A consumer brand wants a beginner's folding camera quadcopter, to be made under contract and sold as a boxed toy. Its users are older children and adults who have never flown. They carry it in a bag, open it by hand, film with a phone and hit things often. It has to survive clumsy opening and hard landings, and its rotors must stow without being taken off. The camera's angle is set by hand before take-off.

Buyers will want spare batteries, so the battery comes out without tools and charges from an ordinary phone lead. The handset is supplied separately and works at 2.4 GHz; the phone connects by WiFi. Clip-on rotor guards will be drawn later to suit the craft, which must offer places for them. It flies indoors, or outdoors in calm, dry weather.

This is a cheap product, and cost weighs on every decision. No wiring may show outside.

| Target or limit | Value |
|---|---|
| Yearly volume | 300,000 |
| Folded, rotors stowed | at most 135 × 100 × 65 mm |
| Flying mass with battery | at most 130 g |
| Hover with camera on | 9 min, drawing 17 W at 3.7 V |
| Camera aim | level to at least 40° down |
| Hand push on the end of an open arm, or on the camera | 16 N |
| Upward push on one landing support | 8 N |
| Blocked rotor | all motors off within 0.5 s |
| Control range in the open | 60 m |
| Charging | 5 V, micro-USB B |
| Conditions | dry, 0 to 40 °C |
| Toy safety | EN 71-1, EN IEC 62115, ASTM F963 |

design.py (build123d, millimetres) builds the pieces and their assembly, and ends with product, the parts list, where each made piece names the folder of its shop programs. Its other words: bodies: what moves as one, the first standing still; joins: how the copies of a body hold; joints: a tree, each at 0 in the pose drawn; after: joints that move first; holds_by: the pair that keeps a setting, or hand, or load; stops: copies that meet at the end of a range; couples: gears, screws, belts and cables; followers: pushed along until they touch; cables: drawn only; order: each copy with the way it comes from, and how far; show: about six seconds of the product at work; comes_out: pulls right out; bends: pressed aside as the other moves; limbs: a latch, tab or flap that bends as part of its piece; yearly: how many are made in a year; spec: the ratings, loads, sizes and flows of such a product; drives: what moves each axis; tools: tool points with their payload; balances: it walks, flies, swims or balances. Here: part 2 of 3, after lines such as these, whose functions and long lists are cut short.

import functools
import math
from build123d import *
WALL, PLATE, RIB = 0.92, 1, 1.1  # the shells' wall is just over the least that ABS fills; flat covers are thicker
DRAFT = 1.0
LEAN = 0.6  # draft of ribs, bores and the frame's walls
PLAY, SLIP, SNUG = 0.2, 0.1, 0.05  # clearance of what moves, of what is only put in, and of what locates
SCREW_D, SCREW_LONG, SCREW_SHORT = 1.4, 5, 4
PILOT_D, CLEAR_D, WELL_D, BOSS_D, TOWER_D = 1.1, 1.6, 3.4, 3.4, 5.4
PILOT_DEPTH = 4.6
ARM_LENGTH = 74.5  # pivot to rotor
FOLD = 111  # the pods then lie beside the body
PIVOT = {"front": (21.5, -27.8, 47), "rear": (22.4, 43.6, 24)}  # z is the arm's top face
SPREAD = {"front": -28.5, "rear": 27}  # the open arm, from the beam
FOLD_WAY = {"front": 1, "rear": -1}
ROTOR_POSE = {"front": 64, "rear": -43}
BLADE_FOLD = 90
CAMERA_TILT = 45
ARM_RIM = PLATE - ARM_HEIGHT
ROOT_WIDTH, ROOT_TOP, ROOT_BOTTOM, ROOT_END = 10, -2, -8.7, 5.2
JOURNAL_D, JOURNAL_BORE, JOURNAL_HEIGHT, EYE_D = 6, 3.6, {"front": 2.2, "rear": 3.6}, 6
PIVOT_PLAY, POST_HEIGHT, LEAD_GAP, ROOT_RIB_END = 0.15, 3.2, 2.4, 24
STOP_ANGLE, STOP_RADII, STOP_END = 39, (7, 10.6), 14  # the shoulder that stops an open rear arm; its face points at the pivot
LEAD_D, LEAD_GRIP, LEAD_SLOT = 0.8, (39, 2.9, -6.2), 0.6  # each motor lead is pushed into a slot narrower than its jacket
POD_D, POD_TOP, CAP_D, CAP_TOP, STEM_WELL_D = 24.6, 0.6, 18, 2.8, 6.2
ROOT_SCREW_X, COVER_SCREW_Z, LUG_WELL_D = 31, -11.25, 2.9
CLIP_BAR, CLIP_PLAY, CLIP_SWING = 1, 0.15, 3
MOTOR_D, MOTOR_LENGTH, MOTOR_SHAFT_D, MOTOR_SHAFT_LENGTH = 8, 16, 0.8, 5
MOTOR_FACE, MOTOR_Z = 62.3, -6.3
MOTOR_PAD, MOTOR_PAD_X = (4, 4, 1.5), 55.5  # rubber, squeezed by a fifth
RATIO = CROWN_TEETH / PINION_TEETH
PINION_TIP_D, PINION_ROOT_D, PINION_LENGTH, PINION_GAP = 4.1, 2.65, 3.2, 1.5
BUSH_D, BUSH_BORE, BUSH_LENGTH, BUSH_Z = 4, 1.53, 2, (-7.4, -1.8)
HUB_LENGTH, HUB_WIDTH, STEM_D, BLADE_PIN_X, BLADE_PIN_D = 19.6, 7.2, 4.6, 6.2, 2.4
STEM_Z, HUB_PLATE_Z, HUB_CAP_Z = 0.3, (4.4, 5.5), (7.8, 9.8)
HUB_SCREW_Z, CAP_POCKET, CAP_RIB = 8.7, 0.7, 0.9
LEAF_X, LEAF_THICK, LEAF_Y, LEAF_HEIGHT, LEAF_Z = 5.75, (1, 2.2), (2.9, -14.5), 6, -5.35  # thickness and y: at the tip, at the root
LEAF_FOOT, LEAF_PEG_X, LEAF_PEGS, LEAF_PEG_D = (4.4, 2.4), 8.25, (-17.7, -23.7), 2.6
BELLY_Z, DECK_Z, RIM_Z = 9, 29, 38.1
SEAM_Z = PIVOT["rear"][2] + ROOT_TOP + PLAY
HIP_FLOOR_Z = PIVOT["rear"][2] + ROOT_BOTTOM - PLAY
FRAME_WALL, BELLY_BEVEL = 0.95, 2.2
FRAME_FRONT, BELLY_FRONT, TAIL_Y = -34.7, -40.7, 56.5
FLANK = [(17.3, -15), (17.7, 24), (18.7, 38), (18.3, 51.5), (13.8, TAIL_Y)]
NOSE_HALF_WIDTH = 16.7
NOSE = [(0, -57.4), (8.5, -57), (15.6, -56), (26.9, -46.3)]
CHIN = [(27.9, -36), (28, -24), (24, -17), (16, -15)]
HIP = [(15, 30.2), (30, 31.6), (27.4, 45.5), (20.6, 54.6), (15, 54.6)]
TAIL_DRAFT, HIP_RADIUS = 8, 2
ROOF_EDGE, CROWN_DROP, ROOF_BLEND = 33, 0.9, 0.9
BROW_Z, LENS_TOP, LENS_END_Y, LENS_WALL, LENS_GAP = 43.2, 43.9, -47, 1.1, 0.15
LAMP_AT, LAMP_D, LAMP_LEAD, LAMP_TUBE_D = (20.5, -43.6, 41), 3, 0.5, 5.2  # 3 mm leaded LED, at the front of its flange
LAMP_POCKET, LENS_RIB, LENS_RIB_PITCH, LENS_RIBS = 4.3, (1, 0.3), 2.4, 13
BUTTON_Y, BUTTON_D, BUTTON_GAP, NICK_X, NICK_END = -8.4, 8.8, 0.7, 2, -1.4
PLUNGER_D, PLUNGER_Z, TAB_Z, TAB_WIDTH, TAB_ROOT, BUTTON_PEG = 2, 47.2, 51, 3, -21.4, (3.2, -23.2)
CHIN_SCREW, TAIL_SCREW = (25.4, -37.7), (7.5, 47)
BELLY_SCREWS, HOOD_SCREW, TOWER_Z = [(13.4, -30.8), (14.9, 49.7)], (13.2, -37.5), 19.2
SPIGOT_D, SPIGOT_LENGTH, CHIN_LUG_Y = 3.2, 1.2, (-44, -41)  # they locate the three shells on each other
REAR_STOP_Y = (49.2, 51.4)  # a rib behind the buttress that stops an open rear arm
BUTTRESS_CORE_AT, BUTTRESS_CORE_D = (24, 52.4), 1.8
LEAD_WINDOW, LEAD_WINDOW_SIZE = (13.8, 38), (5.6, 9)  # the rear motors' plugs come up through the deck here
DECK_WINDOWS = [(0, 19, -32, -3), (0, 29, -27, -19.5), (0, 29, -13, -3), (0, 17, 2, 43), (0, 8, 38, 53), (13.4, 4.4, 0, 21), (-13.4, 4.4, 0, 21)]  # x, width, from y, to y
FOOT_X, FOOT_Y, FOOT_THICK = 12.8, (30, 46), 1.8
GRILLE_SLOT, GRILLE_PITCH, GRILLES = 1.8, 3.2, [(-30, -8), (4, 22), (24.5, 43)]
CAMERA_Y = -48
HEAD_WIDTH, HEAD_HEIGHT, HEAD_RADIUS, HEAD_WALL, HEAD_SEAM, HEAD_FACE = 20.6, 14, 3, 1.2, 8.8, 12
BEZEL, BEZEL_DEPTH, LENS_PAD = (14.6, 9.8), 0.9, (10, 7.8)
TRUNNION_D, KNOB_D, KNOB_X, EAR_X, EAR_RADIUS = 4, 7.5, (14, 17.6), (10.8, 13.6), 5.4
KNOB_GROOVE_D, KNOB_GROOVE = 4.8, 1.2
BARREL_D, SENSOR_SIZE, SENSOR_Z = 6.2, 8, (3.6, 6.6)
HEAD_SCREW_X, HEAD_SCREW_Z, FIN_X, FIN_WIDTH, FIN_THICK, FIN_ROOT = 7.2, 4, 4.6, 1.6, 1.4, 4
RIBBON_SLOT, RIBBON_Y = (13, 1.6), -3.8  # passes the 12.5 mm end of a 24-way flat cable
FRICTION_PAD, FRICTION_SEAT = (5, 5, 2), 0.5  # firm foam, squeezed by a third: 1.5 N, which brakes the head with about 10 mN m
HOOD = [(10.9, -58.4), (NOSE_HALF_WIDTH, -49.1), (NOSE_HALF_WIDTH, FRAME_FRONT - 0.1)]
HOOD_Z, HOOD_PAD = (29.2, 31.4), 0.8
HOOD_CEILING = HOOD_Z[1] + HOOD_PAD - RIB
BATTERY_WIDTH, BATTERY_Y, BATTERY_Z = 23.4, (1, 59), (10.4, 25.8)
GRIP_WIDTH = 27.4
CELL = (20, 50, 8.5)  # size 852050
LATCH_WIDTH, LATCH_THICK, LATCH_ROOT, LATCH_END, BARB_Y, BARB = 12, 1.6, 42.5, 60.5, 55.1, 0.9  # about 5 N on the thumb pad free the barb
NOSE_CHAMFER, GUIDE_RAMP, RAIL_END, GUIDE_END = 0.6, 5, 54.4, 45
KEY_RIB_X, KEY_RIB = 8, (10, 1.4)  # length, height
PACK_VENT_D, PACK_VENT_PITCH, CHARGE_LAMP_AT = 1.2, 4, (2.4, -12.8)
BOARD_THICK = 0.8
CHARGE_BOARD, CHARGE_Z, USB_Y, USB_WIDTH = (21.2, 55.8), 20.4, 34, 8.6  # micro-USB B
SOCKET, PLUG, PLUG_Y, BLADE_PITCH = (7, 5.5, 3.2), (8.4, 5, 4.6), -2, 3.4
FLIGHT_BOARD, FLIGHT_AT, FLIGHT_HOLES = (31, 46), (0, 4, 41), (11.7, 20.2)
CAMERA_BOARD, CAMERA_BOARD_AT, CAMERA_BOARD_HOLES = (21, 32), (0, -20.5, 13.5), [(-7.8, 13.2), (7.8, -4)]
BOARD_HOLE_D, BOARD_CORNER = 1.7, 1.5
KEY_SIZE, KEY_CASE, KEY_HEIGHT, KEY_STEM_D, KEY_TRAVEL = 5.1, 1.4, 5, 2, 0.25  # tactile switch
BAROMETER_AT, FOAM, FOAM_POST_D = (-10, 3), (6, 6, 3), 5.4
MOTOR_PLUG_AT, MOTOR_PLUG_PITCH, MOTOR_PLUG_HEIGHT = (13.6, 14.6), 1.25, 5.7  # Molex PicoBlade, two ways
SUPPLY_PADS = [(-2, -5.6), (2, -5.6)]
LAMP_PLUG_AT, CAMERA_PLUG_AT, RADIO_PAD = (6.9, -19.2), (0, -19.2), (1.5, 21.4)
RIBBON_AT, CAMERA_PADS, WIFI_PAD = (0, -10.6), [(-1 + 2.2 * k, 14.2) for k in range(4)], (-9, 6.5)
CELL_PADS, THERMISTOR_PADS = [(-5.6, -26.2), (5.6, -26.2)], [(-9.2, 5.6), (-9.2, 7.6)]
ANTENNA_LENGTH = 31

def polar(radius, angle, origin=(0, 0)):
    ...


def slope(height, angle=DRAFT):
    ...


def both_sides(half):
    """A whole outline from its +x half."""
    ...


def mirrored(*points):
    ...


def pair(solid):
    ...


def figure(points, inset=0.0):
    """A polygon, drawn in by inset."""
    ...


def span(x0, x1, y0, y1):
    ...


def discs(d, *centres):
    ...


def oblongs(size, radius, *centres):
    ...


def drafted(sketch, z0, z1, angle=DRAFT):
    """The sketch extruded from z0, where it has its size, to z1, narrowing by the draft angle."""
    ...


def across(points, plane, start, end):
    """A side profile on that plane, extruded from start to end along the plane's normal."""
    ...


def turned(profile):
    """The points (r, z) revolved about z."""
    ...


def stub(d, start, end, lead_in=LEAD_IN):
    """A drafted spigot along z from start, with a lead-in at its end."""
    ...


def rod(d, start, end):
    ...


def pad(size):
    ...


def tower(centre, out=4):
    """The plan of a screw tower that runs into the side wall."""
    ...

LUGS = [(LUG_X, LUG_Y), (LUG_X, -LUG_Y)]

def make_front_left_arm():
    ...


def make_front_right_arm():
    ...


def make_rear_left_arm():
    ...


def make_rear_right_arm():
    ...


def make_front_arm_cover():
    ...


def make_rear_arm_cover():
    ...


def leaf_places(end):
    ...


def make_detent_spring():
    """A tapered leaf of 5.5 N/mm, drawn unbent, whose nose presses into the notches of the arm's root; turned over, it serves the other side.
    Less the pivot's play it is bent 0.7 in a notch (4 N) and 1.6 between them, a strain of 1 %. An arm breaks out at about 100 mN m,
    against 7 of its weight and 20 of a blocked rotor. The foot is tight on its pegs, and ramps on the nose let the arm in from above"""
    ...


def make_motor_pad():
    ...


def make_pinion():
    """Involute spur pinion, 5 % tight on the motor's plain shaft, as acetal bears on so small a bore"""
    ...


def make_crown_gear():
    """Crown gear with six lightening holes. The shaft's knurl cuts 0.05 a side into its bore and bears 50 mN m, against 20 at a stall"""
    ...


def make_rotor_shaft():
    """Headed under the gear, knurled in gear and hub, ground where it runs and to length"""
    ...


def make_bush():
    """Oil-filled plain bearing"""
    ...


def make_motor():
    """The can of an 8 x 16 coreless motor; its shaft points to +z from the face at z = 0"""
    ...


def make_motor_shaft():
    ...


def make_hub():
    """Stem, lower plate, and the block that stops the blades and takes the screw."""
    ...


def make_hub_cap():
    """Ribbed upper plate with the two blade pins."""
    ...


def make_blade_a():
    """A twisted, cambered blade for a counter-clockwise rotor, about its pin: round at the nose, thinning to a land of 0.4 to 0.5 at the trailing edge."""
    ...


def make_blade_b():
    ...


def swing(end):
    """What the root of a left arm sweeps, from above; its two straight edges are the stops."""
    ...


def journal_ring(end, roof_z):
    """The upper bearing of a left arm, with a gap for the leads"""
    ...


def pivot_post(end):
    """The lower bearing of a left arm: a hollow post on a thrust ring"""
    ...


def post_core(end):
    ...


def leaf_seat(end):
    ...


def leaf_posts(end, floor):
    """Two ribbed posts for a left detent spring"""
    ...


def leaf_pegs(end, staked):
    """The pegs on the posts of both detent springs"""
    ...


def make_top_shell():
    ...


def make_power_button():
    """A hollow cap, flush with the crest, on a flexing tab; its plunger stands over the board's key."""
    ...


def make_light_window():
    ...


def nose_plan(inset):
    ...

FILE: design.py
def make_nose_lens():
    """A smoked, ribbed band behind the nose window. Each lamp's socket ends in a sunk, flat eye that stands square to the beam."""
    x, y, z = LAMP_AT
    front = WALL + LENS_GAP
    with BuildPart() as part:
        with BuildSketch(Plane.XY.offset(RIM_Z)):
            add(nose_plan(front))
            add(nose_plan(front + LENS_WALL), mode=Mode.SUBTRACT)
            add(span(-25.3, 25.3, -60, LENS_END_Y + 2.4), mode=Mode.INTERSECT)
        extrude(amount=LENS_TOP - RIM_Z)
        with BuildSketch(Plane.XY.offset(RIM_Z)):
            with Locations((0, NOSE[0][1])):
                with GridLocations(LENS_RIB_PITCH, 1, LENS_RIBS, 1):
                    Rectangle(LENS_RIB[0], 10)
            add(nose_plan(front - LENS_RIB[1]), mode=Mode.INTERSECT)
            add(nose_plan(front + LENS_WALL / 2), mode=Mode.SUBTRACT)
        extrude(amount=BROW_Z - PLAY - RIM_Z)
        at = Plane((x, y, z), z_dir=(0, 1, 0)).location
        socket = drafted(discs(LAMP_TUBE_D + 0.2), -9, 0).moved(at) & drafted(nose_plan(front + LENS_WALL / 2), RIM_Z, LENS_TOP, 0)
        add(pair(socket))
        r = (LAMP_D + SLIP) / 2
        add(pair(turned([(0, 0), (r + 0.2, 0), (r, -0.3), (r - SNUG, -LAMP_POCKET), (0, -LAMP_POCKET)]).moved(at)), mode=Mode.SUBTRACT)
        add(pair(drafted(discs(2 * r), -LAMP_POCKET - LENS_WALL, -10, -DRAFT).moved(at)), mode=Mode.SUBTRACT)
    return part.part


def tub_plan(front, inset=0.0):
    return figure(both_sides([(NOSE_HALF_WIDTH, front), *FLANK]), inset)


def hip_plan(inner, inset=0.0):
    """A left hip from x = inner outward, with its front corner rounded."""
    with BuildSketch() as plan:
        add(figure([(inner, HIP[0][1]), *HIP[1:-1], (inner, HIP[-1][1])], inset))
        fillet(vertices().sort_by(Axis.X)[-1], HIP_RADIUS - inset)
    return plan.sketch


def hip_relief():
    """Over each hip the frame's wall leans the other way."""
    with BuildSketch() as plan:
        add(span(14, 40, HIP[0][1] - 1, HIP[-1][1] + 0.5))
        add(tub_plan(FRAME_FRONT, 0.2), mode=Mode.SUBTRACT)
    return pair(drafted(plan.sketch, RIM_Z, DECK_Z, LEAN))


def frame_rooms():
    """The rooms over and under the deck."""
    under = DECK_Z - WALL
    with BuildPart() as lower:
        add(drafted(tub_plan(FRAME_FRONT, FRAME_WALL + 0.2), SEAM_Z, under, LEAN))
        add(pair(drafted(hip_plan(12, FRAME_WALL + 0.15), SEAM_Z, under, LEAN)))
    upper = [(NOSE_HALF_WIDTH, FRAME_FRONT), FLANK[0], FLANK[1], *((x - 0.3, y) for x, y in [(FLANK[1][0] + 0.3, HIP[0][1] - 2), *FLANK[2:]])]  # thicker over the hips
    return drafted(figure(both_sides(upper), FRAME_WALL), RIM_Z, DECK_Z, LEAN), lower.part


def battery_door():
    """The opening in the tail of the frame, with a notch for the battery's key rib"""
    top = BATTERY_Z[1] + PLAY
    return [drafted(span(-BATTERY_WIDTH / 2 - 0.4, BATTERY_WIDTH / 2 + 0.4, TAIL_Y - 3, TAIL_Y + 3), SEAM_Z, top),
            drafted(oblongs((RIB + 1.2, 6), 0, (KEY_RIB_X, TAIL_Y)), SEAM_Z, top + KEY_RIB[1])]


def ramped(rib, end, face, back):
    """A battery guide whose face, at that height, falls away to back toward its end at the door"""
    return rib - across([(end - GUIDE_RAMP, face), (end, back), (end + 1, back), (end + 1, face)], Plane.YZ, 0, BATTERY_WIDTH)


def flight_holes():
    return [(FLIGHT_AT[0] + x, FLIGHT_AT[1] + y) for x, y in mirrored(FLIGHT_HOLES, (FLIGHT_HOLES[0], -FLIGHT_HOLES[1]))]


PLUG_Z = CHARGE_Z + BOARD_THICK + SOCKET[2] / 2


def frame(staked):
    """The middle of the body: chin, deck, side walls and the hips' roofs."""
    under, (upper_room, lower_room) = DECK_Z - WALL, frame_rooms()
    with BuildPart() as part:
        add(drafted(tub_plan(FRAME_FRONT), RIM_Z, SEAM_Z, LEAN))
        add(hip_relief(), mode=Mode.SUBTRACT)
        add(pair(drafted(hip_plan(HIP[0][0]), DECK_Z, SEAM_Z, LEAN)))
        add(drafted(figure(both_sides([*((x, y + 0.7) for x, y in NOSE[:3]), NOSE[3], *CHIN])), RIM_Z, RIM_Z - WALL, 25))
        add([upper_room, lower_room, *battery_door()], mode=Mode.SUBTRACT)
        # On the chin: front pivot posts, detent seats and the ribs behind lamps and lens
        add([*pair(pivot_post("front")), *pair(leaf_posts("front", RIM_Z))])
        (x, near), (_, far) = leaf_places("front")  # a spine and a tie take the springs' couple off the thin chin
        add([drafted(tie, RIM_Z, leaf_seat("front") - PLAY, LEAN) for tie in (oblongs((2 * x, RIB), 0, (0, near)), oblongs((LEAF_PEG_D, near - far), 0, *mirrored((x, (near + far) / 2))))])
        behind_lamps = mirrored((LAMP_AT[0], LAMP_AT[1] + 2))  # a tongue between each lamp's leads, and shoulders under them
        add([drafted(oblongs((WALL + 0.3, 2), 0, *behind_lamps), RIM_Z, LAMP_AT[2] + 1, LEAN), drafted(oblongs((3.6, 2), 0, *behind_lamps), RIM_Z, LAMP_AT[2] - LAMP_LEAD / 2, LEAN)])
        add(upper_room, mode=Mode.SUBTRACT)
        with BuildSketch(Plane.XY.offset(RIM_Z)):
            add(nose_plan(WALL + LENS_WALL + 0.2))
            add(nose_plan(2 * WALL + LENS_WALL + 0.2), mode=Mode.SUBTRACT)
            add(span(-10, 10, -60, -50), mode=Mode.INTERSECT)
        extrude(amount=2.5)
        lug = (nose_plan(WALL + SNUG) - nose_plan(WALL + SNUG + RIB + 0.3)) & span(0, ROOF_EDGE, *CHIN_LUG_Y)  # locates the top shell's nose
        add(pair(drafted(lug, RIM_Z, RIM_Z + 1.6, 8)))
        # On the deck: board posts and the towers of the tail screws
        add(drafted(discs(BOSS_D, *flight_holes()), DECK_Z, FLIGHT_AT[2], LEAN))
        add(drafted(discs(TOWER_D + 0.3, *mirrored(TAIL_SCREW)), DECK_Z, RIM_Z, LEAN))
        # Under the deck: rear journal rings, belly bosses, battery guides, the plug's keeper
        add(pair(journal_ring("rear", under)))
        shoulder = TOWER_Z + WALL + SPIGOT_LENGTH + SLIP
        add(drafted(discs(BOSS_D + 0.2, *mirrored(*BELLY_SCREWS)), under, shoulder, LEAN))
        with Locations(*mirrored(*BELLY_SCREWS)):
            add(stub(SPIGOT_D, shoulder, TOWER_Z + WALL))
        guide = BATTERY_Z[1] + PLAY
        add(pair(ramped(drafted(span(9.5, 9.5 + RIB, BATTERY_Y[0] + 2, GUIDE_END), under, guide), GUIDE_END, guide, under)))
        add(drafted(oblongs((PLUG[0], RIB), 0, (0, PLUG_Y + 1.6)), under, PLUG_Z + PLUG[2] / 2))
        # Holes
        add(pair(post_core("front")), mode=Mode.SUBTRACT)
        with BuildSketch(Plane.XY.offset(under)):
            add([oblongs((width, y1 - y0), 1.5, (x, (y0 + y1) / 2)) for x, width, y0, y1 in DECK_WINDOWS])
            add(oblongs(LEAD_WINDOW_SIZE, 1.5, *mirrored(LEAD_WINDOW)))
        extrude(amount=WALL, mode=Mode.SUBTRACT)
        add([drafted(discs(WELL_D + 0.1, *mirrored(TAIL_SCREW)), under, RIM_Z - 1 - WALL, LEAN), drafted(discs(BOSS_D + 0.1, *mirrored(TAIL_SCREW)), RIM_Z, RIM_Z - 1, 0)], mode=Mode.SUBTRACT)
        add(drafted(discs(CLEAR_D, *mirrored(CHIN_SCREW, TAIL_SCREW)), RIM_Z - 3, RIM_Z, 0), mode=Mode.SUBTRACT)
        add([drafted(discs(PILOT_D, *flight_holes()), FLIGHT_AT[2], FLIGHT_AT[2] - PILOT_DEPTH, 0),
             drafted(discs(PILOT_D, *mirrored(*BELLY_SCREWS)), TOWER_Z + WALL, TOWER_Z + WALL + PILOT_DEPTH, 0)], mode=Mode.SUBTRACT)
        add(leaf_pegs("front", staked))
    return part.part


def make_frame():
    return frame(staked=True)


def belly_form(wall=0.0):
    """The belly cover's outer form, or the room in it."""
    inset, knee = slope(RIM_Z - SEAM_Z, LEAN) + wall, BELLY_Z + BELLY_BEVEL + wall * 0.8
    with BuildPart() as form:
        add(drafted(tub_plan(BELLY_FRONT, inset), SEAM_Z, knee))
        add(drafted(tub_plan(BELLY_FRONT, inset + slope(SEAM_Z - knee)), knee, BELLY_Z + wall, 45))
        add(pair(drafted(hip_plan(12, wall + 0.1), SEAM_Z, HIP_FLOOR_Z - WALL + wall)))
    return form.part


def on_stop_plane(radius):
    """A point in the plane of the open rear left arm's stop shoulder."""
    return polar(radius, SPREAD["rear"] + STOP_ANGLE, PIVOT["rear"][:2])


def rear_buttress():
    """What the stop shoulder meets: it stands on the hip's floor, clear of the folded front leg, and is cored from below"""
    low = HIP_FLOOR_Z - WALL
    with BuildPart() as buttress:
        add(drafted(span(HIP[4][0], on_stop_plane(STOP_RADII[1])[0], PIVOT["rear"][1], HIP[4][1] - SLIP), SEAM_Z, low))
        add(drafted(discs(BUTTRESS_CORE_D, BUTTRESS_CORE_AT), low, SEAM_Z - PLATE, LEAN), mode=Mode.SUBTRACT)
    return buttress.part


def camera_board_holes():
    return [(CAMERA_BOARD_AT[0] + x, CAMERA_BOARD_AT[1] + y) for x, y in CAMERA_BOARD_HOLES]


def belly_openings():
    """Cut from above: the slots of the rear arms with room for their shoulders, the battery's door and the notch for the flat cable."""
    shoulder = figure([on_stop_plane(0), on_stop_plane(STOP_END), polar(STOP_END, SPREAD["rear"], PIVOT["rear"][:2])])
    slot = drafted(figure_out(swing("rear") + shoulder, slope(SEAM_Z - HIP_FLOOR_Z)), SEAM_Z, HIP_FLOOR_Z)
    door = drafted(span(-BATTERY_WIDTH / 2 - 0.4, BATTERY_WIDTH / 2 + 0.4, TAIL_Y - 4, TAIL_Y + 3), SEAM_Z, BELLY_Z + WALL)
    return [*pair(slot), door, drafted(span(-3.6, 3.6, BELLY_FRONT - 0.2, BELLY_FRONT + 2), SEAM_Z, SEAM_Z + RIBBON_Y - 1)]


def figure_out(sketch, amount):
    with BuildSketch() as larger:
        add(sketch)
        offset(amount=amount, kind=Kind.INTERSECTION)
    return larger.sketch


def trunnion_seat():
    return rod(TRUNNION_D + PLAY, (-KNOB_X[0], CAMERA_Y, SEAM_Z), (KNOB_X[0], CAMERA_Y, SEAM_Z))


def belly_cover(staked):
    """Battery tunnel, camera carrier, the hips' floors and the rear feet."""
    floor, rail = BELLY_Z + WALL, BATTERY_WIDTH / 2 + 0.15
    screws, collar, slide = [*BELLY_SCREWS, HOOD_SCREW], TOWER_Z + WALL + SPIGOT_LENGTH, BATTERY_Z[0] - SLIP
    with BuildPart() as room:  # what stands in the room is left out of it
        add(belly_form(WALL))
        inside = [drafted(tower(BELLY_SCREWS[1], 0.8), BELLY_Z, collar, LEAN), drafted(tower(BELLY_SCREWS[0]), BELLY_Z, collar, LEAN),
                  drafted(span(HOOD_SCREW[0] - TOWER_D / 2, 20, BELLY_FRONT - 1, HOOD_SCREW[1] + TOWER_D / 2), BELLY_Z, TOWER_Z + WALL, LEAN),
                  drafted(span(rail, rail + RIB, BATTERY_Y[0] + 1, BELLY_SCREWS[1][1]), BELLY_Z, BATTERY_Z[0] + 2.2, LEAN),
                  ramped(drafted(span(9.6, 10.6, BATTERY_Y[0] + 1, RAIL_END), BELLY_Z, slide, 0), RAIL_END, slide, floor - SLIP),
                  drafted(span(16.8, 20, HIP[0][1] - 1, HIP[0][1] + 4), BELLY_Z, SEAM_Z, LEAN), drafted(span(BELLY_SCREWS[1][0], 26, *REAR_STOP_Y), BELLY_Z, TOWER_Z + WALL, LEAN),
                  leaf_posts("rear", BELLY_Z)]
        add([piece for solid in inside for piece in pair(solid)], mode=Mode.SUBTRACT)
        add(drafted(discs(BOSS_D + 0.2, *camera_board_holes()), BELLY_Z, CAMERA_BOARD_AT[2], LEAN), mode=Mode.SUBTRACT)
        add(drafted(discs(2, *((-x, y) for x, y in camera_board_holes())), BELLY_Z, CAMERA_BOARD_AT[2], LEAN), mode=Mode.SUBTRACT)
    with BuildPart() as ear:
        with BuildSketch(Plane.YZ.offset(EAR_X[0])):
            add(discs(2 * EAR_RADIUS, (CAMERA_Y, SEAM_Z)))
            add(span(CAMERA_Y, BELLY_FRONT + 0.8, SEAM_Z - EAR_RADIUS, SEAM_Z))
        extrude(amount=EAR_X[1] - EAR_X[0])
        add(drafted(span(*EAR_X, CAMERA_Y - 7, BELLY_FRONT + 2), SEAM_Z, BELLY_Z), mode=Mode.INTERSECT)
    with BuildPart() as foot:
        add(drafted(oblongs((FOOT_THICK, FOOT_Y[1] - FOOT_Y[0]), 0.6, (FOOT_X, sum(FOOT_Y) / 2)), BELLY_Z, 0, 2))
        add(across([(FOOT_Y[0], BELLY_Z), (FOOT_Y[0] + 7, 0), (FOOT_Y[0] - 1, 0)], Plane.YZ, 0, 20), mode=Mode.SUBTRACT)
    with BuildPart() as part:
        add([belly_form(), *pair(rear_buttress())])
        add(room.part, mode=Mode.SUBTRACT)
        add(belly_openings(), mode=Mode.SUBTRACT)
        add([*pair(ear.part), *pair(foot.part), *pair(pivot_post("rear"))])
        # End wall of the tunnel, flanged, with a notch for the waist of the battery plug
        add(drafted(oblongs((11, 1.4), 0, (0, PLUG_Y)) + oblongs((1.3, 4.8), 0, *mirrored((5.6, PLUG_Y + 0.2))), floor, PLUG_Z + PLUG[2] / 2, LEAN))
        add(drafted(oblongs((PLUG[0] - 1.8, 3), 0, (0, PLUG_Y)), PLUG_Z + PLUG[2], PLUG_Z - PLUG[2] / 2, LEAN), mode=Mode.SUBTRACT)
        # Seats for the frame's spigots: the rear pair locates the arms' bearings, the front pair only clocks
        add([drafted(discs(SPIGOT_D + play, *mirrored(screw)), collar, TOWER_Z + WALL, LEAN) for screw, play in zip(BELLY_SCREWS, (PLAY, SNUG))], mode=Mode.SUBTRACT)
        # Screw wells, driver holes and pilots
        add([trunnion_seat(), *pair(post_core("rear")), drafted(discs(WELL_D + 0.1, *mirrored(*screws)), BELLY_Z, TOWER_Z, LEAN)], mode=Mode.SUBTRACT)
        add([drafted(discs(CLEAR_D, *mirrored(*screws)), TOWER_Z, TOWER_Z + WALL, 0), drafted(discs(WELL_D + 0.2, *mirrored(TAIL_SCREW)), BELLY_Z, floor, 0),
             drafted(discs(PILOT_D, *camera_board_holes()), CAMERA_BOARD_AT[2], floor - 0.2, 0)], mode=Mode.SUBTRACT)
        # Cooling slots under camera board and battery
        with BuildSketch(Plane.XY.offset(BELLY_Z)):
            for y0, y1 in GRILLES:
                with Locations((0, (y0 + y1) / 2)):
                    with GridLocations(GRILLE_PITCH, 1, 3 if y0 < 0 else 5, 1):
                        SlotOverall(y1 - y0, GRILLE_SLOT, rotation=90)
        extrude(amount=WALL, mode=Mode.SUBTRACT)
        add(leaf_pegs("rear", staked))
    return part.part


def make_belly_cover():
    return belly_cover(staked=True)


# ---------------------------------------------------------------- camera

def cheek_cores():
    """They hollow the hood's cheeks from above, over the screws and under the chin"""
    plan = span(EAR_X[0] + WALL + 0.1, NOSE_HALF_WIDTH - RIB - 0.2, BELLY_FRONT + PLATE, HOOD[-1][1] - RIB - 0.2)
    return pair(drafted(plan, HOOD_Z[1], TOWER_Z + SCREW_LONG + 0.6, LEAN))


def make_camera_hood():
    """The upper half of the camera carrier: its ears close over the trunnions, and its foam pad brakes the head."""
    (low, high), back = HOOD_Z, HOOD[-1][1]
    side = NOSE_HALF_WIDTH
    with BuildPart() as part:
        add(drafted(figure(both_sides(HOOD)), low, high, 5))
        add(drafted(figure(both_sides([(HOOD[0][0] - 0.3, HOOD[0][1] + 0.2), (HOOD[0][0] - 1.2, back - 0.3)])), high, high + HOOD_PAD, 20))
        add(drafted(figure(both_sides([(9, HOOD[0][1] + 1.3), (9, back - 1.2)])), low, HOOD_CEILING), mode=Mode.SUBTRACT)
        seat = FRICTION_PAD[0] + SLIP
        add(drafted(oblongs((seat + 2, seat + 2), 1.5, (0, CAMERA_Y)), HOOD_CEILING, HOOD_CEILING - 2 * FRICTION_SEAT, 0))
        add(drafted(oblongs((seat, seat), 0.5, (0, CAMERA_Y)), HOOD_CEILING - 2 * FRICTION_SEAT, HOOD_CEILING - FRICTION_SEAT, 0), mode=Mode.SUBTRACT)
        cheek = figure([(EAR_X[0], CAMERA_Y - EAR_RADIUS + 0.4), (EAR_X[1], CAMERA_Y - EAR_RADIUS + 0.4), (EAR_X[1], BELLY_FRONT), (side - 0.05, BELLY_FRONT), (side - 0.05, back - 0.05), (EAR_X[0], back - 0.05)])
        add(pair(drafted(cheek, low, SEAM_Z, LEAN)))
        add(drafted(discs(BOSS_D, *mirrored(HOOD_SCREW)), SEAM_Z, TOWER_Z + WALL, 0))
        add(pair(drafted(span(EAR_X[0] - 2, EAR_X[1] - WALL - 0.1, CAMERA_Y + TRUNNION_D / 2 + WALL + 0.2, BELLY_FRONT), SEAM_Z, low + WALL, LEAN)), mode=Mode.SUBTRACT)
        add(pair(drafted(span(EAR_X[1] + 0.1, side - RIB, CAMERA_Y, BELLY_FRONT - 0.1), low, high - PLATE)), mode=Mode.SUBTRACT)
        add([*cheek_cores(), trunnion_seat(), drafted(discs(PILOT_D, *mirrored(HOOD_SCREW)), TOWER_Z + WALL, low, 0)], mode=Mode.SUBTRACT)
    return part.part


def make_friction_pad():
    return pad(FRICTION_PAD)


def head_form(wall=0.0):
    """The camera shell's outer form, or the room in it: a box that ends in a barrel about the tilt axis."""
    plan = oblongs((HEAD_WIDTH - 2 * wall, HEAD_HEIGHT - 2 * wall), HEAD_RADIUS - wall)
    with BuildPart() as form:
        if wall:
            add(drafted(plan, HEAD_SEAM, -HEAD_HEIGHT / 2, LEAN))
        else:
            add([drafted(plan, 0, HEAD_SEAM, LEAN), drafted(plan, 0, -HEAD_HEIGHT / 2, LEAN)])
        with BuildSketch(Plane.YZ):
            Circle(HEAD_HEIGHT / 2 - wall + 0.02)
            Rectangle(HEAD_HEIGHT + 2, HEAD_FACE, align=(Align.CENTER, Align.MIN))
        extrude(amount=HEAD_WIDTH, both=True, mode=Mode.INTERSECT)
    return form.part


def make_camera_shell():
    """The back of the camera head, with trunnions, grooved knobs and two stop fins."""
    screws, back = mirrored((HEAD_SCREW_X, 0)), -HEAD_HEIGHT / 2
    ceiling, cheek = HOOD_CEILING - SEAM_Z, (SENSOR_SIZE + SLIP) / 2
    fin = (ceiling - FIN_THICK * math.cos(math.radians(CAMERA_TILT))) / math.sin(math.radians(CAMERA_TILT))
    with BuildPart() as room:
        add(head_form(HEAD_WALL))
        add(pair(drafted(tower(screws[0]), back, HEAD_SCREW_Z + WALL, LEAN)), mode=Mode.SUBTRACT)
        add(pair(drafted(span(cheek - 0.12, cheek + 2, -TOWER_D / 2, TOWER_D / 2), back, HEAD_SCREW_Z + WALL, LEAN)), mode=Mode.SUBTRACT)  # flats key the sensor
        add(pair(drafted(span(cheek - 1.3, cheek + WALL, -0.75, 0.75), back, SENSOR_Z[0], LEAN)), mode=Mode.SUBTRACT)  # ledges carry it
    with BuildPart() as stop:
        add(drafted(span(FIN_X - FIN_WIDTH / 2, FIN_X + FIN_WIDTH / 2, 0, FIN_ROOT), back + 1.8, -fin, LEAN))
        add(across([(FIN_THICK, -fin), (FIN_ROOT, back + 1.4), (FIN_ROOT + 1, -fin)], Plane.YZ, 0, HEAD_WIDTH), mode=Mode.SUBTRACT)
    with BuildPart() as part:
        add(head_form())
        with BuildSketch(Plane.XY):
            r, k = TRUNNION_D / 2, KNOB_D / 2
            near, far = (sum(KNOB_X) / 2 + side * KNOB_GROOVE / 2 for side in (-1, 1))
            groove = [(near - 0.1, k), (near, KNOB_GROOVE_D / 2), (far, KNOB_GROOVE_D / 2), (far + 0.1, k)]
            add(figure([(HEAD_WIDTH / 2 - 0.5, 0), (HEAD_WIDTH / 2 - 0.5, r), (KNOB_X[0] - 0.1, r), (KNOB_X[0], k), *groove, (KNOB_X[1] - 0.5, k), (KNOB_X[1] - 0.1, k - 0.4), (KNOB_X[1], 0)]))
        knob = revolve(axis=Axis.X)
        add(knob.mirror(Plane.YZ))
        add(pair(stop.part))
        add(room.part, mode=Mode.SUBTRACT)
        add([drafted(discs(WELL_D, *screws), back - 1, HEAD_SCREW_Z, LEAN), drafted(oblongs(RIBBON_SLOT, 0.5, (0, RIBBON_Y)), back - 1, 0, LEAN)], mode=Mode.SUBTRACT)
        add(drafted(discs(CLEAR_D, *screws), HEAD_SCREW_Z, HEAD_SEAM, 0), mode=Mode.SUBTRACT)
    return part.part


def make_camera_face():
    """The front of the camera head: sunk bezel, lens pad and the tube that guides the lens barrel and holds the sensor down."""
    inset, screws = slope(HEAD_SEAM, LEAN), mirrored((HEAD_SCREW_X, 0))
    floor = HEAD_FACE - BEZEL_DEPTH
    inside = floor - HEAD_WALL
    with BuildPart() as part:
        add(drafted(oblongs((HEAD_WIDTH - 2 * inset, HEAD_HEIGHT - 2 * inset), HEAD_RADIUS - inset), HEAD_SEAM, HEAD_FACE, 2))
        fillet(edges().group_by(Axis.Z)[-1], 0.7)
        add(drafted(oblongs(BEZEL, 2), HEAD_FACE, floor, 20), mode=Mode.SUBTRACT)
        add(drafted(oblongs(LENS_PAD, 2.4), floor, floor + 0.4, 20))
        add(drafted(oblongs((HEAD_WIDTH - 2 * HEAD_WALL, HEAD_HEIGHT - 2 * HEAD_WALL), HEAD_RADIUS - HEAD_WALL), HEAD_SEAM, inside), mode=Mode.SUBTRACT)
        add([drafted(discs(BARREL_D + 2.3), inside, SENSOR_Z[1]), drafted(discs(BOSS_D, *screws), inside, HEAD_SCREW_Z + WALL)])
        add(pair(drafted(span(HEAD_SCREW_X, (HEAD_WIDTH - HEAD_WALL) / 2, -HEAD_WALL, HEAD_WALL), inside, HEAD_SEAM)))  # the bosses run into the wall
        add([drafted(discs(BARREL_D + SLIP), SENSOR_Z[1], HEAD_FACE, 0), drafted(discs(PILOT_D, *screws), HEAD_SCREW_Z, inside, 0)], mode=Mode.SUBTRACT)
    return part.part


def make_camera_module():
    with BuildPart() as part:
        with BuildSketch(Plane.XY.offset(SENSOR_Z[0])):
            Rectangle(SENSOR_SIZE, SENSOR_SIZE)
        extrude(amount=SENSOR_Z[1] - SENSOR_Z[0])
        r, front = BARREL_D / 2, HEAD_FACE - 0.6
        add(turned([(0, SENSOR_Z[1]), (r, SENSOR_Z[1]), (r, front), (r - 0.7, front), (1.2, front - 0.6), (0.6, front - 0.4), (0, front - 0.35)]))
    return part.part


def make_nose_lamp():
    """A 3 mm leaded LED, its flange on z = 0."""
    with BuildPart() as part:
        add(turned([(0, 0), (1.9, 0), (1.9, 1), (LAMP_D / 2, 1), (LAMP_D / 2, 3.66), (0, 3.66)]))
        with Locations((0, 0, 3.66)):
            Sphere(LAMP_D / 2 - 0.01)
        add(drafted(oblongs((LAMP_LEAD, LAMP_LEAD), 0, *mirrored((1.25, 0))), 0, -4, 0))
    return part.part


# ---------------------------------------------------------------- battery and boards

BATTERY_MIDDLE = sum(BATTERY_Y) / 2
BATTERY_PLAN = (BATTERY_WIDTH, BATTERY_Y[1] - BATTERY_Y[0])
LID_Z = BATTERY_Z[1] - PLATE


def battery_plan(inset=0.0):
    return oblongs([size - 2 * inset for size in BATTERY_PLAN], 1.5 - inset, (0, BATTERY_MIDDLE))


def grip_plan():
    return span(-GRIP_WIDTH / 2, GRIP_WIDTH / 2, TAIL_Y - 0.05, BATTERY_Y[1] + 0.3)


def tray_notches():
    """Cut from above: for the power socket, the USB socket and the latch."""
    low = CHARGE_Z + BOARD_THICK - 0.2
    return [drafted(oblongs((SOCKET[0] + 0.5, 4), 0, (0, BATTERY_Y[0])), LID_Z, low), drafted(oblongs((4, USB_WIDTH + 0.4), 0, (BATTERY_WIDTH / 2, USB_Y)), LID_Z, low),
            drafted(oblongs((LATCH_WIDTH + 1, 5), 0, (0, BATTERY_Y[1])), LID_Z, BATTERY_Z[1] - LATCH_THICK - 1.7)]


def nose_chamfer(z, way, inset=0.0):
    """What a lead-in takes off the pack's front edge at that height; way points into the pack."""
    y, size = BATTERY_Y[0] + inset, NOSE_CHAMFER + 1
    return across([(y - 1, z - way), (y + size, z - way), (y - 1, z + way * size)], Plane.YZ, -BATTERY_WIDTH, BATTERY_WIDTH)


def make_battery_tray():
    """A closed tub round the pouch cell."""
    floor = BATTERY_Z[0] + WALL
    with BuildPart() as room:
        add(drafted(battery_plan(WALL), LID_Z, floor, LEAN))
        add(nose_chamfer(floor, 1, WALL), mode=Mode.SUBTRACT)
        ends = [(x, y) for x in (-7.5, 7.5) for y in (BATTERY_MIDDLE - CELL[1] / 2 - 2.2, BATTERY_MIDDLE + CELL[1] / 2 + 2.2)]
        add(drafted(oblongs((RIB + 0.1, 4), 0, *ends), floor, CHARGE_Z, LEAN), mode=Mode.SUBTRACT)  # ribs locate the cell and carry the board
    with BuildPart() as part:
        add([drafted(battery_plan(), LID_Z, BATTERY_Z[0], LEAN), drafted(grip_plan(), LID_Z, BATTERY_Z[0], LEAN)])
        add([room.part, nose_chamfer(BATTERY_Z[0], 1, slope(LID_Z - BATTERY_Z[0], LEAN)), *tray_notches()], mode=Mode.SUBTRACT)
    return part.part


def make_battery_lid():
    """Lid with the latch tongue, its barb and thumb pad, a key rib that the door refuses upside down, and four legs that hold the board down.
    A bulkhead stiffens the tongue's root and shuts the latch's slot off from all that is live."""
    top, half, inner = BATTERY_Z[1], LATCH_WIDTH / 2, BATTERY_WIDTH / 2 - WALL - SLIP
    board, (lamp_x, lamp_y, _) = CHARGE_Z + BOARD_THICK, on_board(CHARGE_AT, CHARGE_LAMP_AT)
    with BuildPart() as part:
        with BuildSketch(Plane.XY.offset(LID_Z)):
            add(battery_plan())
            add(grip_plan())
            add(span(-half - 1, half + 1, LATCH_ROOT, LATCH_END), mode=Mode.SUBTRACT)
            add(span(-half, half, LATCH_ROOT, LATCH_END))
            with Locations((lamp_x, lamp_y + PACK_VENT_PITCH)):  # vents over the charger; one shows its lamp
                with GridLocations(PACK_VENT_PITCH, PACK_VENT_PITCH, 3, 3):
                    Circle(PACK_VENT_D / 2, mode=Mode.SUBTRACT)
        extrude(amount=PLATE)
        add(nose_chamfer(top, -1), mode=Mode.SUBTRACT)
        with BuildSketch(Plane.XY.offset(LID_Z)):
            add([span(-half, half, LATCH_ROOT, LATCH_END), span(-inner, inner, USB_Y + USB_WIDTH / 2 + 0.5, LATCH_ROOT)])
        extrude(amount=PLATE - LATCH_THICK)
        add(drafted(span(-inner, inner, LATCH_ROOT - RIB - 0.1, LATCH_ROOT), top - LATCH_THICK, board, LEAN))
        add(across([(BARB_Y - 3, top), (BARB_Y - 0.4, top + BARB), (BARB_Y, top + BARB), (BARB_Y, top)], Plane.YZ, -half, half))
        add([across([(y - 0.5, top), (y - 0.3, top + 0.6), (y + 0.3, top + 0.6), (y + 0.5, top)], Plane.YZ, -half, half) for y in (LATCH_END - 0.5, LATCH_END - 2.1)])
        add(drafted(oblongs((RIB, KEY_RIB[0]), 0.4, (KEY_RIB_X, BATTERY_Y[0] + 1 + KEY_RIB[0] / 2)), top, top + KEY_RIB[1]))
        x = inner - RIB / 2
        add(drafted(oblongs((RIB, 4), 0, *mirrored((x, BATTERY_Y[0] + WALL + 2.6), (x, BATTERY_Y[1] - WALL - 2.6))), LID_Z, board, LEAN))
    return part.part


def make_cell():
    with BuildPart() as part:
        Box(*CELL, align=(Align.CENTER, Align.CENTER, Align.MIN))
        fillet(edges().filter_by(Axis.Y), 2)
    return part.part


def plug_blades(play=0.0):
    """About the middle of the plug."""
    return drafted(oblongs((0.5 + play, 4 + play), 0, *mirrored((BLADE_PITCH / 2, PLUG[1] / 2 + 2))), -0.9 - play / 2, 0.9 + play / 2, 0)


def make_battery_plug():
    with BuildPart() as part:
        Box(*PLUG)
        with Locations(*mirrored((PLUG[0] / 2, 0))):
            Box(2, 1.3, PLUG[2], mode=Mode.SUBTRACT)
        add(plug_blades())
    return part.part


def make_battery_socket():
    """About the middle of the plug that it takes."""
    with BuildPart() as part:
        with Locations((0, BATTERY_Y[0] - PLUG_Y + SOCKET[1] / 2, 0)):
            Box(*SOCKET)
        add(plug_blades(0.04), mode=Mode.SUBTRACT)
    return part.part


def make_power_key():
    with BuildPart() as part:
        Box(KEY_SIZE, KEY_SIZE, KEY_CASE, align=(Align.CENTER, Align.CENTER, Align.MIN))
        chamfer(edges().filter_by(Axis.Z), 0.8)
        with Locations((0, 0, KEY_CASE)):
            Hole(KEY_STEM_D / 2 + 0.02, KEY_CASE - 0.3)
        add(drafted(oblongs((1, 0.5), 0, *mirrored((2.5, 1.6), (2.5, -1.6))), 0, 0.3, 0))
    return part.part


def make_key_stem():
    with BuildPart() as part:
        with BuildSketch(Plane.XY.offset(KEY_HEIGHT)):
            Circle(KEY_STEM_D / 2)
        extrude(amount=0.3 + KEY_TRAVEL - KEY_HEIGHT)
    return part.part


def bare_board(size, holes=()):
    with BuildPart() as part:
        with BuildSketch():
            RectangleRounded(*size, BOARD_CORNER)
            if holes:
                add(discs(BOARD_HOLE_D, *holes), mode=Mode.SUBTRACT)
        extrude(amount=BOARD_THICK)
    return part.part


def make_flight_board():
    return bare_board(FLIGHT_BOARD, mirrored(FLIGHT_HOLES, (FLIGHT_HOLES[0], -FLIGHT_HOLES[1])))


def make_camera_board():
    return bare_board(CAMERA_BOARD, CAMERA_BOARD_HOLES)


def make_charge_board():
    return bare_board(CHARGE_BOARD)


def make_barometer_foam():
    """Its adhesive face is up, on a post of the top shell; its bare open cells lie on the sensor, which squeezes them by a third."""
    return pad(FOAM)


def make_screw(length):
    """Pan-head tapping screw for plastics, with a cross recess."""
    r = SCREW_D / 2
    with BuildPart() as part:
        add(turned([(0, -length), (0.15, -length), (r, 1.12 - length), (r, 0), (1.35, 0), (1.35, 0.67), (0.95, 1.16), (0, 1.16)]))
        with BuildSketch(Plane.XY.offset(1.16)):
            Rectangle(1.4, 0.35)
            Rectangle(0.35, 1.4)
        extrude(amount=-0.6, mode=Mode.SUBTRACT)
    return part.part


# ---------------------------------------------------------------- places

CORNERS = [("front", 1), ("front", -1), ("rear", 1), ("rear", -1)]  # +1 is the craft's left
UPSIDE_DOWN = Rot(180, 0, 0)
HEAD_AT = Pos(0, CAMERA_Y, SEAM_Z) * Rot(90, 0, 0)


def heading(angle, side):
    return angle if side > 0 else 180 - angle

def arm_at(end, side):
    x, y, z = PIVOT[end]
    return Pos(side * x, y, z) * Rot(0, 0, heading(SPREAD[end], side))


def pod_at(end, side):
    return arm_at(end, side) * Pos(ARM_LENGTH, 0, 0)


def motor_at(end, side):
    return arm_at(end, side) * Pos(MOTOR_FACE, 0, MOTOR_Z) * Rot(0, -90, 0) * Rot(180, 0, 0)


def hub_at(end, side):
    return Pos(pod_at(end, side).position) * Rot(0, 0, heading(ROTOR_POSE[end], side))


def blades_at(end, side):
    return [hub_at(end, side) * Rot(0, 0, turn) * Pos(BLADE_PIN_X, 0, 0) for turn in (0, 180)]


def spin(end, side):
    """+1: counter-clockwise from above."""
    return -side * FOLD_WAY[end]


def leaf_at(end, side):
    x, y, z = PIVOT[end]
    return Pos(side * x, y, z + LEAF_Z) * Rot(0, 0 if side > 0 else 180, 0)


def cover_screws_at(end, side):
    return [arm_at(end, side) * Pos(x, y, COVER_SCREW_Z) * UPSIDE_DOWN for x, y in (*LUGS, (ROOT_SCREW_X, 0))]


def on_board(board, point, lift=BOARD_THICK):
    return board[0] + point[0], board[1] + point[1], board[2] + lift


CHARGE_AT, KEY_AT = (0, BATTERY_MIDDLE, CHARGE_Z), (0, BUTTON_Y, FLIGHT_AT[2] + BOARD_THICK)

if __name__ == "__main__":
    front_cover, rear_cover, detent, bush = make_front_arm_cover(), make_rear_arm_cover(), make_detent_spring(), make_bush()
    motor, motor_shaft, pinion, crown, shaft = make_motor(), make_motor_shaft(), make_pinion(), make_crown_gear(), make_rotor_shaft()
    hub, cap, blade_a, blade_b, lamp = make_hub(), make_hub_cap(), make_blade_a(), make_blade_b(), make_nose_lamp()
    screw, short_screw, motor_pad = make_screw(SCREW_LONG), make_screw(SCREW_SHORT), make_motor_pad()
    assembly = Compound(children=[
        Location() * make_frame(),  # Frame-1
        Location() * make_top_shell(),  # Top shell-1
        Location() * make_belly_cover(),  # Belly cover-1
        Location() * make_camera_hood(),  # Camera hood-1
        Pos(0, CAMERA_Y, HOOD_CEILING - FRICTION_SEAT - FRICTION_PAD[2]) * make_friction_pad(),  # Friction pad-1
        Location() * make_nose_lens(),  # Nose lens-1
        Location() * make_light_window(),  # Light window-1
        Location() * make_power_button(),  # Power button-1
        *[Pos(side * LAMP_AT[0], LAMP_AT[1] + 1, LAMP_AT[2]) * Rot(90, 0, 0) * lamp for side in (1, -1)],  # Nose lamp
        HEAD_AT * make_camera_shell(),  # Camera shell-1
        HEAD_AT * make_camera_face(),  # Camera face-1
        HEAD_AT * make_camera_module(),  # Camera module-1
        arm_at("front", 1) * make_front_left_arm(),  # Front left arm-1
        arm_at("front", -1) * make_front_right_arm(),  # Front right arm-1
        arm_at("rear", 1) * make_rear_left_arm(),  # Rear left arm-1
        arm_at("rear", -1) * make_rear_right_arm(),  # Rear right arm-1
        *[arm_at("front", side) * front_cover for side in (1, -1)],  # Front arm cover
        *[arm_at("rear", side) * rear_cover for side in (1, -1)],  # Rear arm cover
        *[leaf_at(*corner) * detent for corner in CORNERS],  # Detent spring
        *[motor_at(*corner) * motor for corner in CORNERS],  # Motor
        *[motor_at(*corner) * motor_shaft for corner in CORNERS],  # Motor shaft
        *[arm_at(*corner) * Pos(MOTOR_PAD_X, 0, ARM_RIM) * motor_pad for corner in CORNERS],  # Motor pad
        *[motor_at(*corner) * Pos(0, 0, PINION_GAP) * pinion for corner in CORNERS],  # Pinion
        *[pod_at(*corner) * crown for corner in CORNERS],  # Crown gear
        *[pod_at(*corner) * shaft for corner in CORNERS],  # Rotor shaft
        *[pod_at(*corner) * Pos(0, 0, z) * bush for corner in CORNERS for z in BUSH_Z],  # Bush
        *[hub_at(*corner) * hub for corner in CORNERS],  # Hub
        *[hub_at(*corner) * cap for corner in CORNERS],  # Hub cap
        *[place * blade_a for corner in CORNERS if spin(*corner) > 0 for place in blades_at(*corner)],  # Blade A
        *[place * blade_b for corner in CORNERS if spin(*corner) < 0 for place in blades_at(*corner)],  # Blade B
        Pos(FLIGHT_AT) * make_flight_board(),  # Flight board-1
        Pos(KEY_AT) * make_power_key(),  # Power key-1
        Pos(KEY_AT) * make_key_stem(),  # Key stem-1
        Pos(on_board(FLIGHT_AT, BAROMETER_AT)) * make_barometer_foam(),  # Barometer foam-1
        Pos(CAMERA_BOARD_AT) * make_camera_board(),  # Camera board-1
        Pos(0, PLUG_Y, PLUG_Z) * make_battery_plug(),  # Battery plug-1
        Location() * make_battery_tray(),  # Battery tray-1
        Location() * make_battery_lid(),  # Battery lid-1
        Pos(0, BATTERY_MIDDLE, BATTERY_Z[0] + WALL) * make_cell(),  # Cell-1
        Pos(CHARGE_AT) * make_charge_board(),  # Charge board-1
        Pos(0, PLUG_Y, PLUG_Z) * make_battery_socket(),  # Battery socket-1
        *[place * screw for corner in CORNERS for place in cover_screws_at(*corner)],  # Arm screw
        *[hub_at(*corner) * Pos(0, 0, HUB_SCREW_Z) * short_screw for corner in CORNERS],  # Hub screw
        *[Pos(x, y, TOWER_Z) * UPSIDE_DOWN * screw for x, y in mirrored(HOOD_SCREW, *BELLY_SCREWS)],  # Belly screw
        *[Pos(side * x, y, z) * UPSIDE_DOWN * screw for x, y, z in ((*CHIN_SCREW, RIM_Z - WALL), (*TAIL_SCREW, RIM_Z - 1 - WALL)) for side in (1, -1)],  # Shell screw
        *[HEAD_AT * Pos(x, y, HEAD_SCREW_Z) * UPSIDE_DOWN * screw for x, y in mirrored((HEAD_SCREW_X, 0))],  # Camera screw
        *[Pos(x, y, z + BOARD_THICK) * short_screw for holes, z in ((flight_holes(), FLIGHT_AT[2]), (camera_board_holes(), CAMERA_BOARD_AT[2])) for x, y in holes],  # Board screw
    ])


# ---------------------------------------------------------------- the product

BLACK, WHITE = "#2a2a2e plastic", "white plastic"
MOTOR = "coreless DC motor 8 x 16, 3.7 V 2 A, 50000 rpm"  # two of each hand, seen on the shaft's end: clockwise with red (plus) and blue leads, counter-clockwise with white (plus) and black
KEY = "tactile switch 5.1 x 5.1 x 5, 12 V 50 mA, surface mounting"
MOTOR_RPM, MOTOR_RATED, MOTOR_PEAK, GEAR_EFFICIENCY = 50000, 0.00065, 0.0011, 0.85  # unloaded; N m at 1.1 A and at 1.8 A
UP, DOWN, BACKWARD = [0, 0, 1], [0, 0, -1], [0, 1, 0]


def made(material, finish, *names, **more):
    return {name: {"folder": name.lower().replace(" ", "_"), "material": material, "finish": finish, **more} for name in names}


def copies(name, first, last):
    return [f"{name}-{k}" for k in range(first, last + 1)]


def point(place, x=0, y=0, z=0):
    return [round(v, 3) for v in (place * Pos(x, y, z)).position]


def way_of(place, x, y, z):
    return [b - a for a, b in zip(point(place), point(place, x, y, z))]


def put(names, way=None, travel=30):
    return {"put": [names] if isinstance(names, str) else names, **({"from": way, "travel": travel} if way else {})}


def lead(d, finish, *stops):
    """A cable through (body, point) stops, each passed in the direction from its neighbour to its neighbour."""
    places = [Vector(p) for _, p in stops]
    ways = [((b - p).normalized() if b != p else Vector()) + ((p - a).normalized() if a != p else Vector()) for a, p, b in zip([places[0], *places], places, [*places[1:], places[-1]])]
    return {"d": d, "finish": finish, "through": [[body, list(p), list(w.normalized())] for (body, _), p, w in zip(stops, places, ways)]}


def on(body, *points):
    return [(body, p) for p in points]


def name_of(end, side):
    return f"{end} {'left' if side > 0 else 'right'}"


def stowed(end, side):
    """Joint values that lay a rotor's two blades back along its arm."""
    name, way = name_of(end, side), FOLD_WAY[end]
    turn = way * 180 - ROTOR_POSE[end] - way * FOLD
    return {f"{name} rotor": turn * side * spin(end, side), f"{name} blade 1": way * BLADE_FOLD, f"{name} blade 2": -way * BLADE_FOLD}


def motor_pins(end, side):
    """Plus and minus of a motor's socket on the flight board."""
    x, y = MOTOR_PLUG_AT
    return [(side * x, -FOLD_WAY[end] * y + side * k * MOTOR_PLUG_PITCH / 2) for k in (-1, 1)]


def motor_leads(end, side):
    """From the motor's back along the arm, up through the hollow journal and on to its plug on the flight board."""
    name, at, (x, y, z) = name_of(end, side), arm_at(end, side), PIVOT[end]
    colours = ("red", "blue") if spin(end, side) > 0 else ("white", "black")  # a clockwise motor turns its rotor counter-clockwise
    leads = []
    for k, (colour, pin) in enumerate(zip(colours, motor_pins(end, side))):
        s, (px, py, pz) = 2 * k - 1, on_board(FLIGHT_AT, (abs(pin[0]), pin[1]))
        t, plug = s * side, pz + MOTOR_PLUG_HEIGHT
        in_arm = [(MOTOR_FACE - MOTOR_LENGTH, 2.4 * t, MOTOR_Z), *((LEAD_GRIP[0] + along, LEAD_GRIP[1] * t, LEAD_GRIP[2]) for along in (3, 0, -3)), (ROOT_SCREW_X, 2.8 * t, -5.8),
                  (ROOT_RIB_END + 1, 0.5 * t, -5.4), (ROOT_RIB_END - 3, 0.45 * t, -5.4), (6, 0.45 * t, -4.9), (2.6, 0.45 * t, -4.8), (0, 0.45 * t, -2.4)]
        top = z + ROOT_TOP + JOURNAL_HEIGHT[end] + 1
        in_body = [(x - 0.3, y + 0.45 * s, top - 1.8), (x - 2.6, y + 0.45 * s, top), (x - 5, y + 0.45 * s, top)]
        if end == "front":
            in_body += [(px + 0.5 - k, py - 9, top + 1.5), (px + 0.5 - k, py - 2.6, plug + 2.6)]
        else:
            hx, hy = LEAD_WINDOW
            in_body += [(hx + 0.5 * s, hy + 3, top + 0.6), (hx + 0.5 * s, hy + 0.5, DECK_Z + 1), (hx + 0.5 * s, hy - 3, pz - 3), (hx + 0.5 * s, py + 10, plug), (px + 0.5 * s, py + 2.6, plug + 2.6)]
        in_body += [(px, py, plug), (px, py, pz)]
        leads.append(lead(LEAD_D, f"{colour} plastic", *on(f"{name} arm", *(point(at, *p) for p in in_arm)), *on("body", *((side * a, b, c) for a, b, c in in_body))))
    return leads


def body_leads():
    leads = []
    for (x, y), colour in zip(SUPPLY_PADS, ("black", "red")):  # battery plug to flight board, with a loop that lets the board be soldered outside the tub
        px, py, pz = on_board(FLIGHT_AT, (x, y), 0)
        back, wide = PLUG_Y - PLUG[1] / 2, 2.5 * px
        leads.append(lead(1.5, f"{colour} plastic", *on("body", (px, back, PLUG_Z), (px, back - 5, PLUG_Z + 0.5), (wide, back - 13, PLUG_Z + 3), (wide, back - 16.5, DECK_Z + 2),
                                                        (wide, back - 12, pz - 6), (px, py - 4.6, pz - 6), (px, py, pz - 1.5), (px, py, pz))))
    for (x, y), colour in zip(CELL_PADS, ("black", "red")):  # the cell's tabs, at the pack's closed nose, to the charge board
        px, py, pz = on_board(CHARGE_AT, (x, y), 0)
        leads.append(lead(1.5, f"{colour} plastic", *on("battery", (px, BATTERY_MIDDLE - CELL[1] / 2, pz - 6), (px, py - 0.2, pz - 3), (px, py, pz))))
    for pad in THERMISTOR_PADS:  # the thermistor is taped to the cell's flank, across the pack from the charger
        px, py, pz = on_board(CHARGE_AT, pad, 0)
        leads.append(lead(0.4, "yellow plastic", *on("battery", (-CELL[0] / 2 - 0.2, py + 1, pz - 3), (-CELL[0] / 2 - 0.1, py + 0.4, pz - 1.4), (px, py, pz))))
    for side in (1, -1):  # nose lamps: their leads rise beside the detent leaves and cross over them
        for s, colour in ((1, "red"), (-1, "black")):
            x, y, z = side * LAMP_AT[0] + 1.25 * s, LAMP_AT[1] + 5, LAMP_AT[2]
            px, py, pz = on_board(FLIGHT_AT, (side * LAMP_PLUG_AT[0] + 0.5 * s, LAMP_PLUG_AT[1]))
            leads.append(lead(0.6, f"{colour} plastic", *on("body", (x, y, z), (x - side * 0.4, y + 2.2, z + 2), (x - side * 2.4, y + 3 + 0.4 * s * side, z + 5.2), (side * 13 + 0.5 * s, y + 5 + 0.4 * s * side, z + 6.2),
                                                            (px, py - 7, pz + 6.5), (px, py - 2, pz + 6.4), (px, py, pz + 4.2), (px, py, pz))))
    for k, (pad, colour) in enumerate(zip(CAMERA_PADS, ("red", "black", "yellow", "white"))):  # camera board to flight board
        x, y, z = on_board(CAMERA_BOARD_AT, pad)
        px, py, pz = on_board(FLIGHT_AT, (CAMERA_PLUG_AT[0] + k - 1.5, CAMERA_PLUG_AT[1]))
        leads.append(lead(0.6, f"{colour} plastic", *on("body", (x, y, z), (x, y - 1.5, z + 4), (px, py - 5, DECK_Z - 0.5), (px, py - 6, pz), (px, py - 5, pz + 5), (px, py - 2.2, pz + 6.4), (px, py, pz + 4.2), (px, py, pz))))
    x, y, z = on_board(CAMERA_BOARD_AT, RIBBON_AT)  # the image sensor's flat cable, given by its thickness
    leads.append(lead(0.3, "#b5651d plastic", *on("camera", point(HEAD_AT, 0, RIBBON_Y, SENSOR_Z[0]), point(HEAD_AT, 0, RIBBON_Y, 1 - HEAD_HEIGHT / 2)),
                      *on("body", (0, BELLY_FRONT + 1, SEAM_Z - 2), (0, BELLY_FRONT + 2.8, SEAM_Z + 1), (0, BELLY_FRONT + 4.6, SEAM_Z - 2), (0, y - 4, z + 1.2), (0, y, z + 0.5))))
    x, y, z = on_board(FLIGHT_AT, RADIO_PAD)  # quarter-wave wire antennas
    leads.append(lead(0.6, "grey plastic", *on("body", (x, y, z), (x, y + 2.5, z + 2.5), (x, y + 12, z + 2), (x, y + ANTENNA_LENGTH - 3, z - 4))))
    x, y, z = on_board(CAMERA_BOARD_AT, WIFI_PAD)
    leads.append(lead(0.6, "grey plastic", *on("body", (x, y, z), (x - 1.5, y + 2, z + 3), (x - 5.5, y + 9, z + 4), (x - 6, y + ANTENNA_LENGTH - 4, z + 4))))
    return leads


def corner_entries(k, end, side):
    """Bodies, joins, joints, gearing, drive and steps of assembly of one arm with its rotor."""
    name, way, at = name_of(end, side), FOLD_WAY[end], arm_at(end, side)
    shell, cover = f"{name.capitalize()} arm-1", f"{end.capitalize()} arm cover-{1 if side > 0 else 2}"
    can, spindle, small, large, axle, stem, top, leaf, bolt, rubber = (
        f"{piece}-{k}" for piece in ("Motor", "Motor shaft", "Pinion", "Crown gear", "Rotor shaft", "Hub", "Hub cap", "Detent spring", "Hub screw", "Motor pad"))
    bushes, screws = copies("Bush", 2 * k - 1, 2 * k), copies("Arm screw", 3 * k - 2, 3 * k)
    blades = copies("Blade A" if spin(end, side) > 0 else "Blade B", *((1, 2) if end == "front" else (3, 4)))
    seat, stop = ("Frame-1", "Top shell-1") if end == "front" else ("Belly cover-1", "Belly cover-1")
    first = {**stowed("rear", side), f"{name_of('rear', side)} fold": FOLD} if end == "front" else {}
    outward = way_of(at, 1, 0, 0)
    hooked_in = {"put": [f"@{name} cover"], "turn": {"at": point(at, ARM_LENGTH + POD_D / 2, 0, ARM_RIM), "axis": way_of(at, 0, -1, 0), "angle": CLIP_SWING},
                 "path": [way_of(at, -1.1, 0, 0), [0, 0, -15]]}
    return {
        "bodies": {f"{name} arm": [shell, cover, can, rubber, *bushes, *screws], f"{name} rotor": [axle, large, stem, top, bolt], f"{name} armature": [spindle, small],
                   **{f"{name} blade {n}": [blade] for n, blade in enumerate(blades, 1)}},
        "joins": [*([bush, shell, "press"] for bush in bushes), [small, spindle, "press"], [large, axle, "press"], [stem, axle, "press"], [seat, leaf, "stake"], [rubber, cover, "glue"]],
        "joints": [
            {"name": f"{name} fold", "type": "hinge", "on": "body", "moves": f"{name} arm", "at": point(at, z=ROOT_TOP), "axis": [0, 0, side * way], "range": [0, FOLD],
             "after": {**first, **stowed(end, side)}, "holds_by": [leaf, shell]},
            {"name": f"{name} rotor", "type": "hinge", "on": f"{name} arm", "moves": f"{name} rotor", "at": point(pod_at(end, side)), "axis": [0, 0, spin(end, side)]},
            {"name": f"{name} motor", "type": "hinge", "on": f"{name} arm", "moves": f"{name} armature", "at": point(motor_at(end, side)), "axis": outward},
            # A blade swings freely; its load is the centrifugal pull that holds it straight in flight
            *({"name": f"{name} blade {n}", "type": "hinge", "on": f"{name} rotor", "moves": f"{name} blade {n}", "at": point(place, z=HUB_PLATE_Z[1] + 1), "axis": [0, 0, side],
               "range": [-BLADE_FOLD, BLADE_FOLD], "holds_by": "load"} for n, place in enumerate(blades_at(end, side), 1))],
        "stops": [*({"joint": f"{name} fold", "at": angle, "between": [shell, stop]} for angle in (0, FOLD)),
                  *({"joint": f"{name} blade {n}", "at": angle, "between": [blade, stem]} for n, blade in enumerate(blades, 1) for angle in (-BLADE_FOLD, BLADE_FOLD))],
        "couples": [{"follows": f"{name} motor", "drive": f"{name} rotor", "ratio": -spin(end, side) * RATIO, "between": [small, large]}],
        "bends": [[leaf, shell]],
        "drives": [{"joint": f"{name} rotor", "by": [can, spindle], "rated": round(MOTOR_RATED * RATIO * GEAR_EFFICIENCY, 4), "peak": round(MOTOR_PEAK * RATIO * GEAR_EFFICIENCY, 4),
                    "speed": round(MOTOR_RPM * 6 / RATIO), "brake": False}],  # the speed is that without blades, which hold it to about 7,300 rpm
        "order": [
            {"group": f"{name} motor", "steps": [put([can, spindle]), put(small, outward, 8)]},
            {"group": f"{name} shaft", "steps": [put(axle), put(large, UP, 20)]},
            {"group": f"{name} cover", "steps": [put(cover), put(rubber, UP, 10)]},
            {"group": f"{name} arm", "steps": [put(shell), put(bushes[0], DOWN, 10), put(bushes[1], UP, 10), put(f"@{name} motor", DOWN, 15), put(f"@{name} shaft", DOWN, 22),
                                               put(stem, UP, 10), hooked_in, put(screws, DOWN, 10), put(blades, UP, 10), put(top, UP, 10), put(bolt, UP, 10)]}],
        "cables": motor_leads(end, side)}


corners = [corner_entries(k, *corner) for k, corner in enumerate(CORNERS, 1)]
of_corners = lambda key: [entry for corner in corners for entry in corner[key]]
BATTERY_TRAVEL, LATCH_PRESS = BATTERY_PLAN[1], 5
BUTTON_PRESS = round(math.degrees((PLUNGER_Z - KEY_AT[2] - KEY_HEIGHT + KEY_TRAVEL) / (BUTTON_Y + KEY_STEM_D / 2 - TAB_ROOT)), 2)
FLIGHT_TURNS = 3 * 360
all_stowed = {joint: value + FLIGHT_TURNS * joint.endswith("rotor") for corner in CORNERS for joint, value in stowed(*corner).items()}

product = {
    "name": "Folding camera toy quadcopter",
    "yearly": 300000,
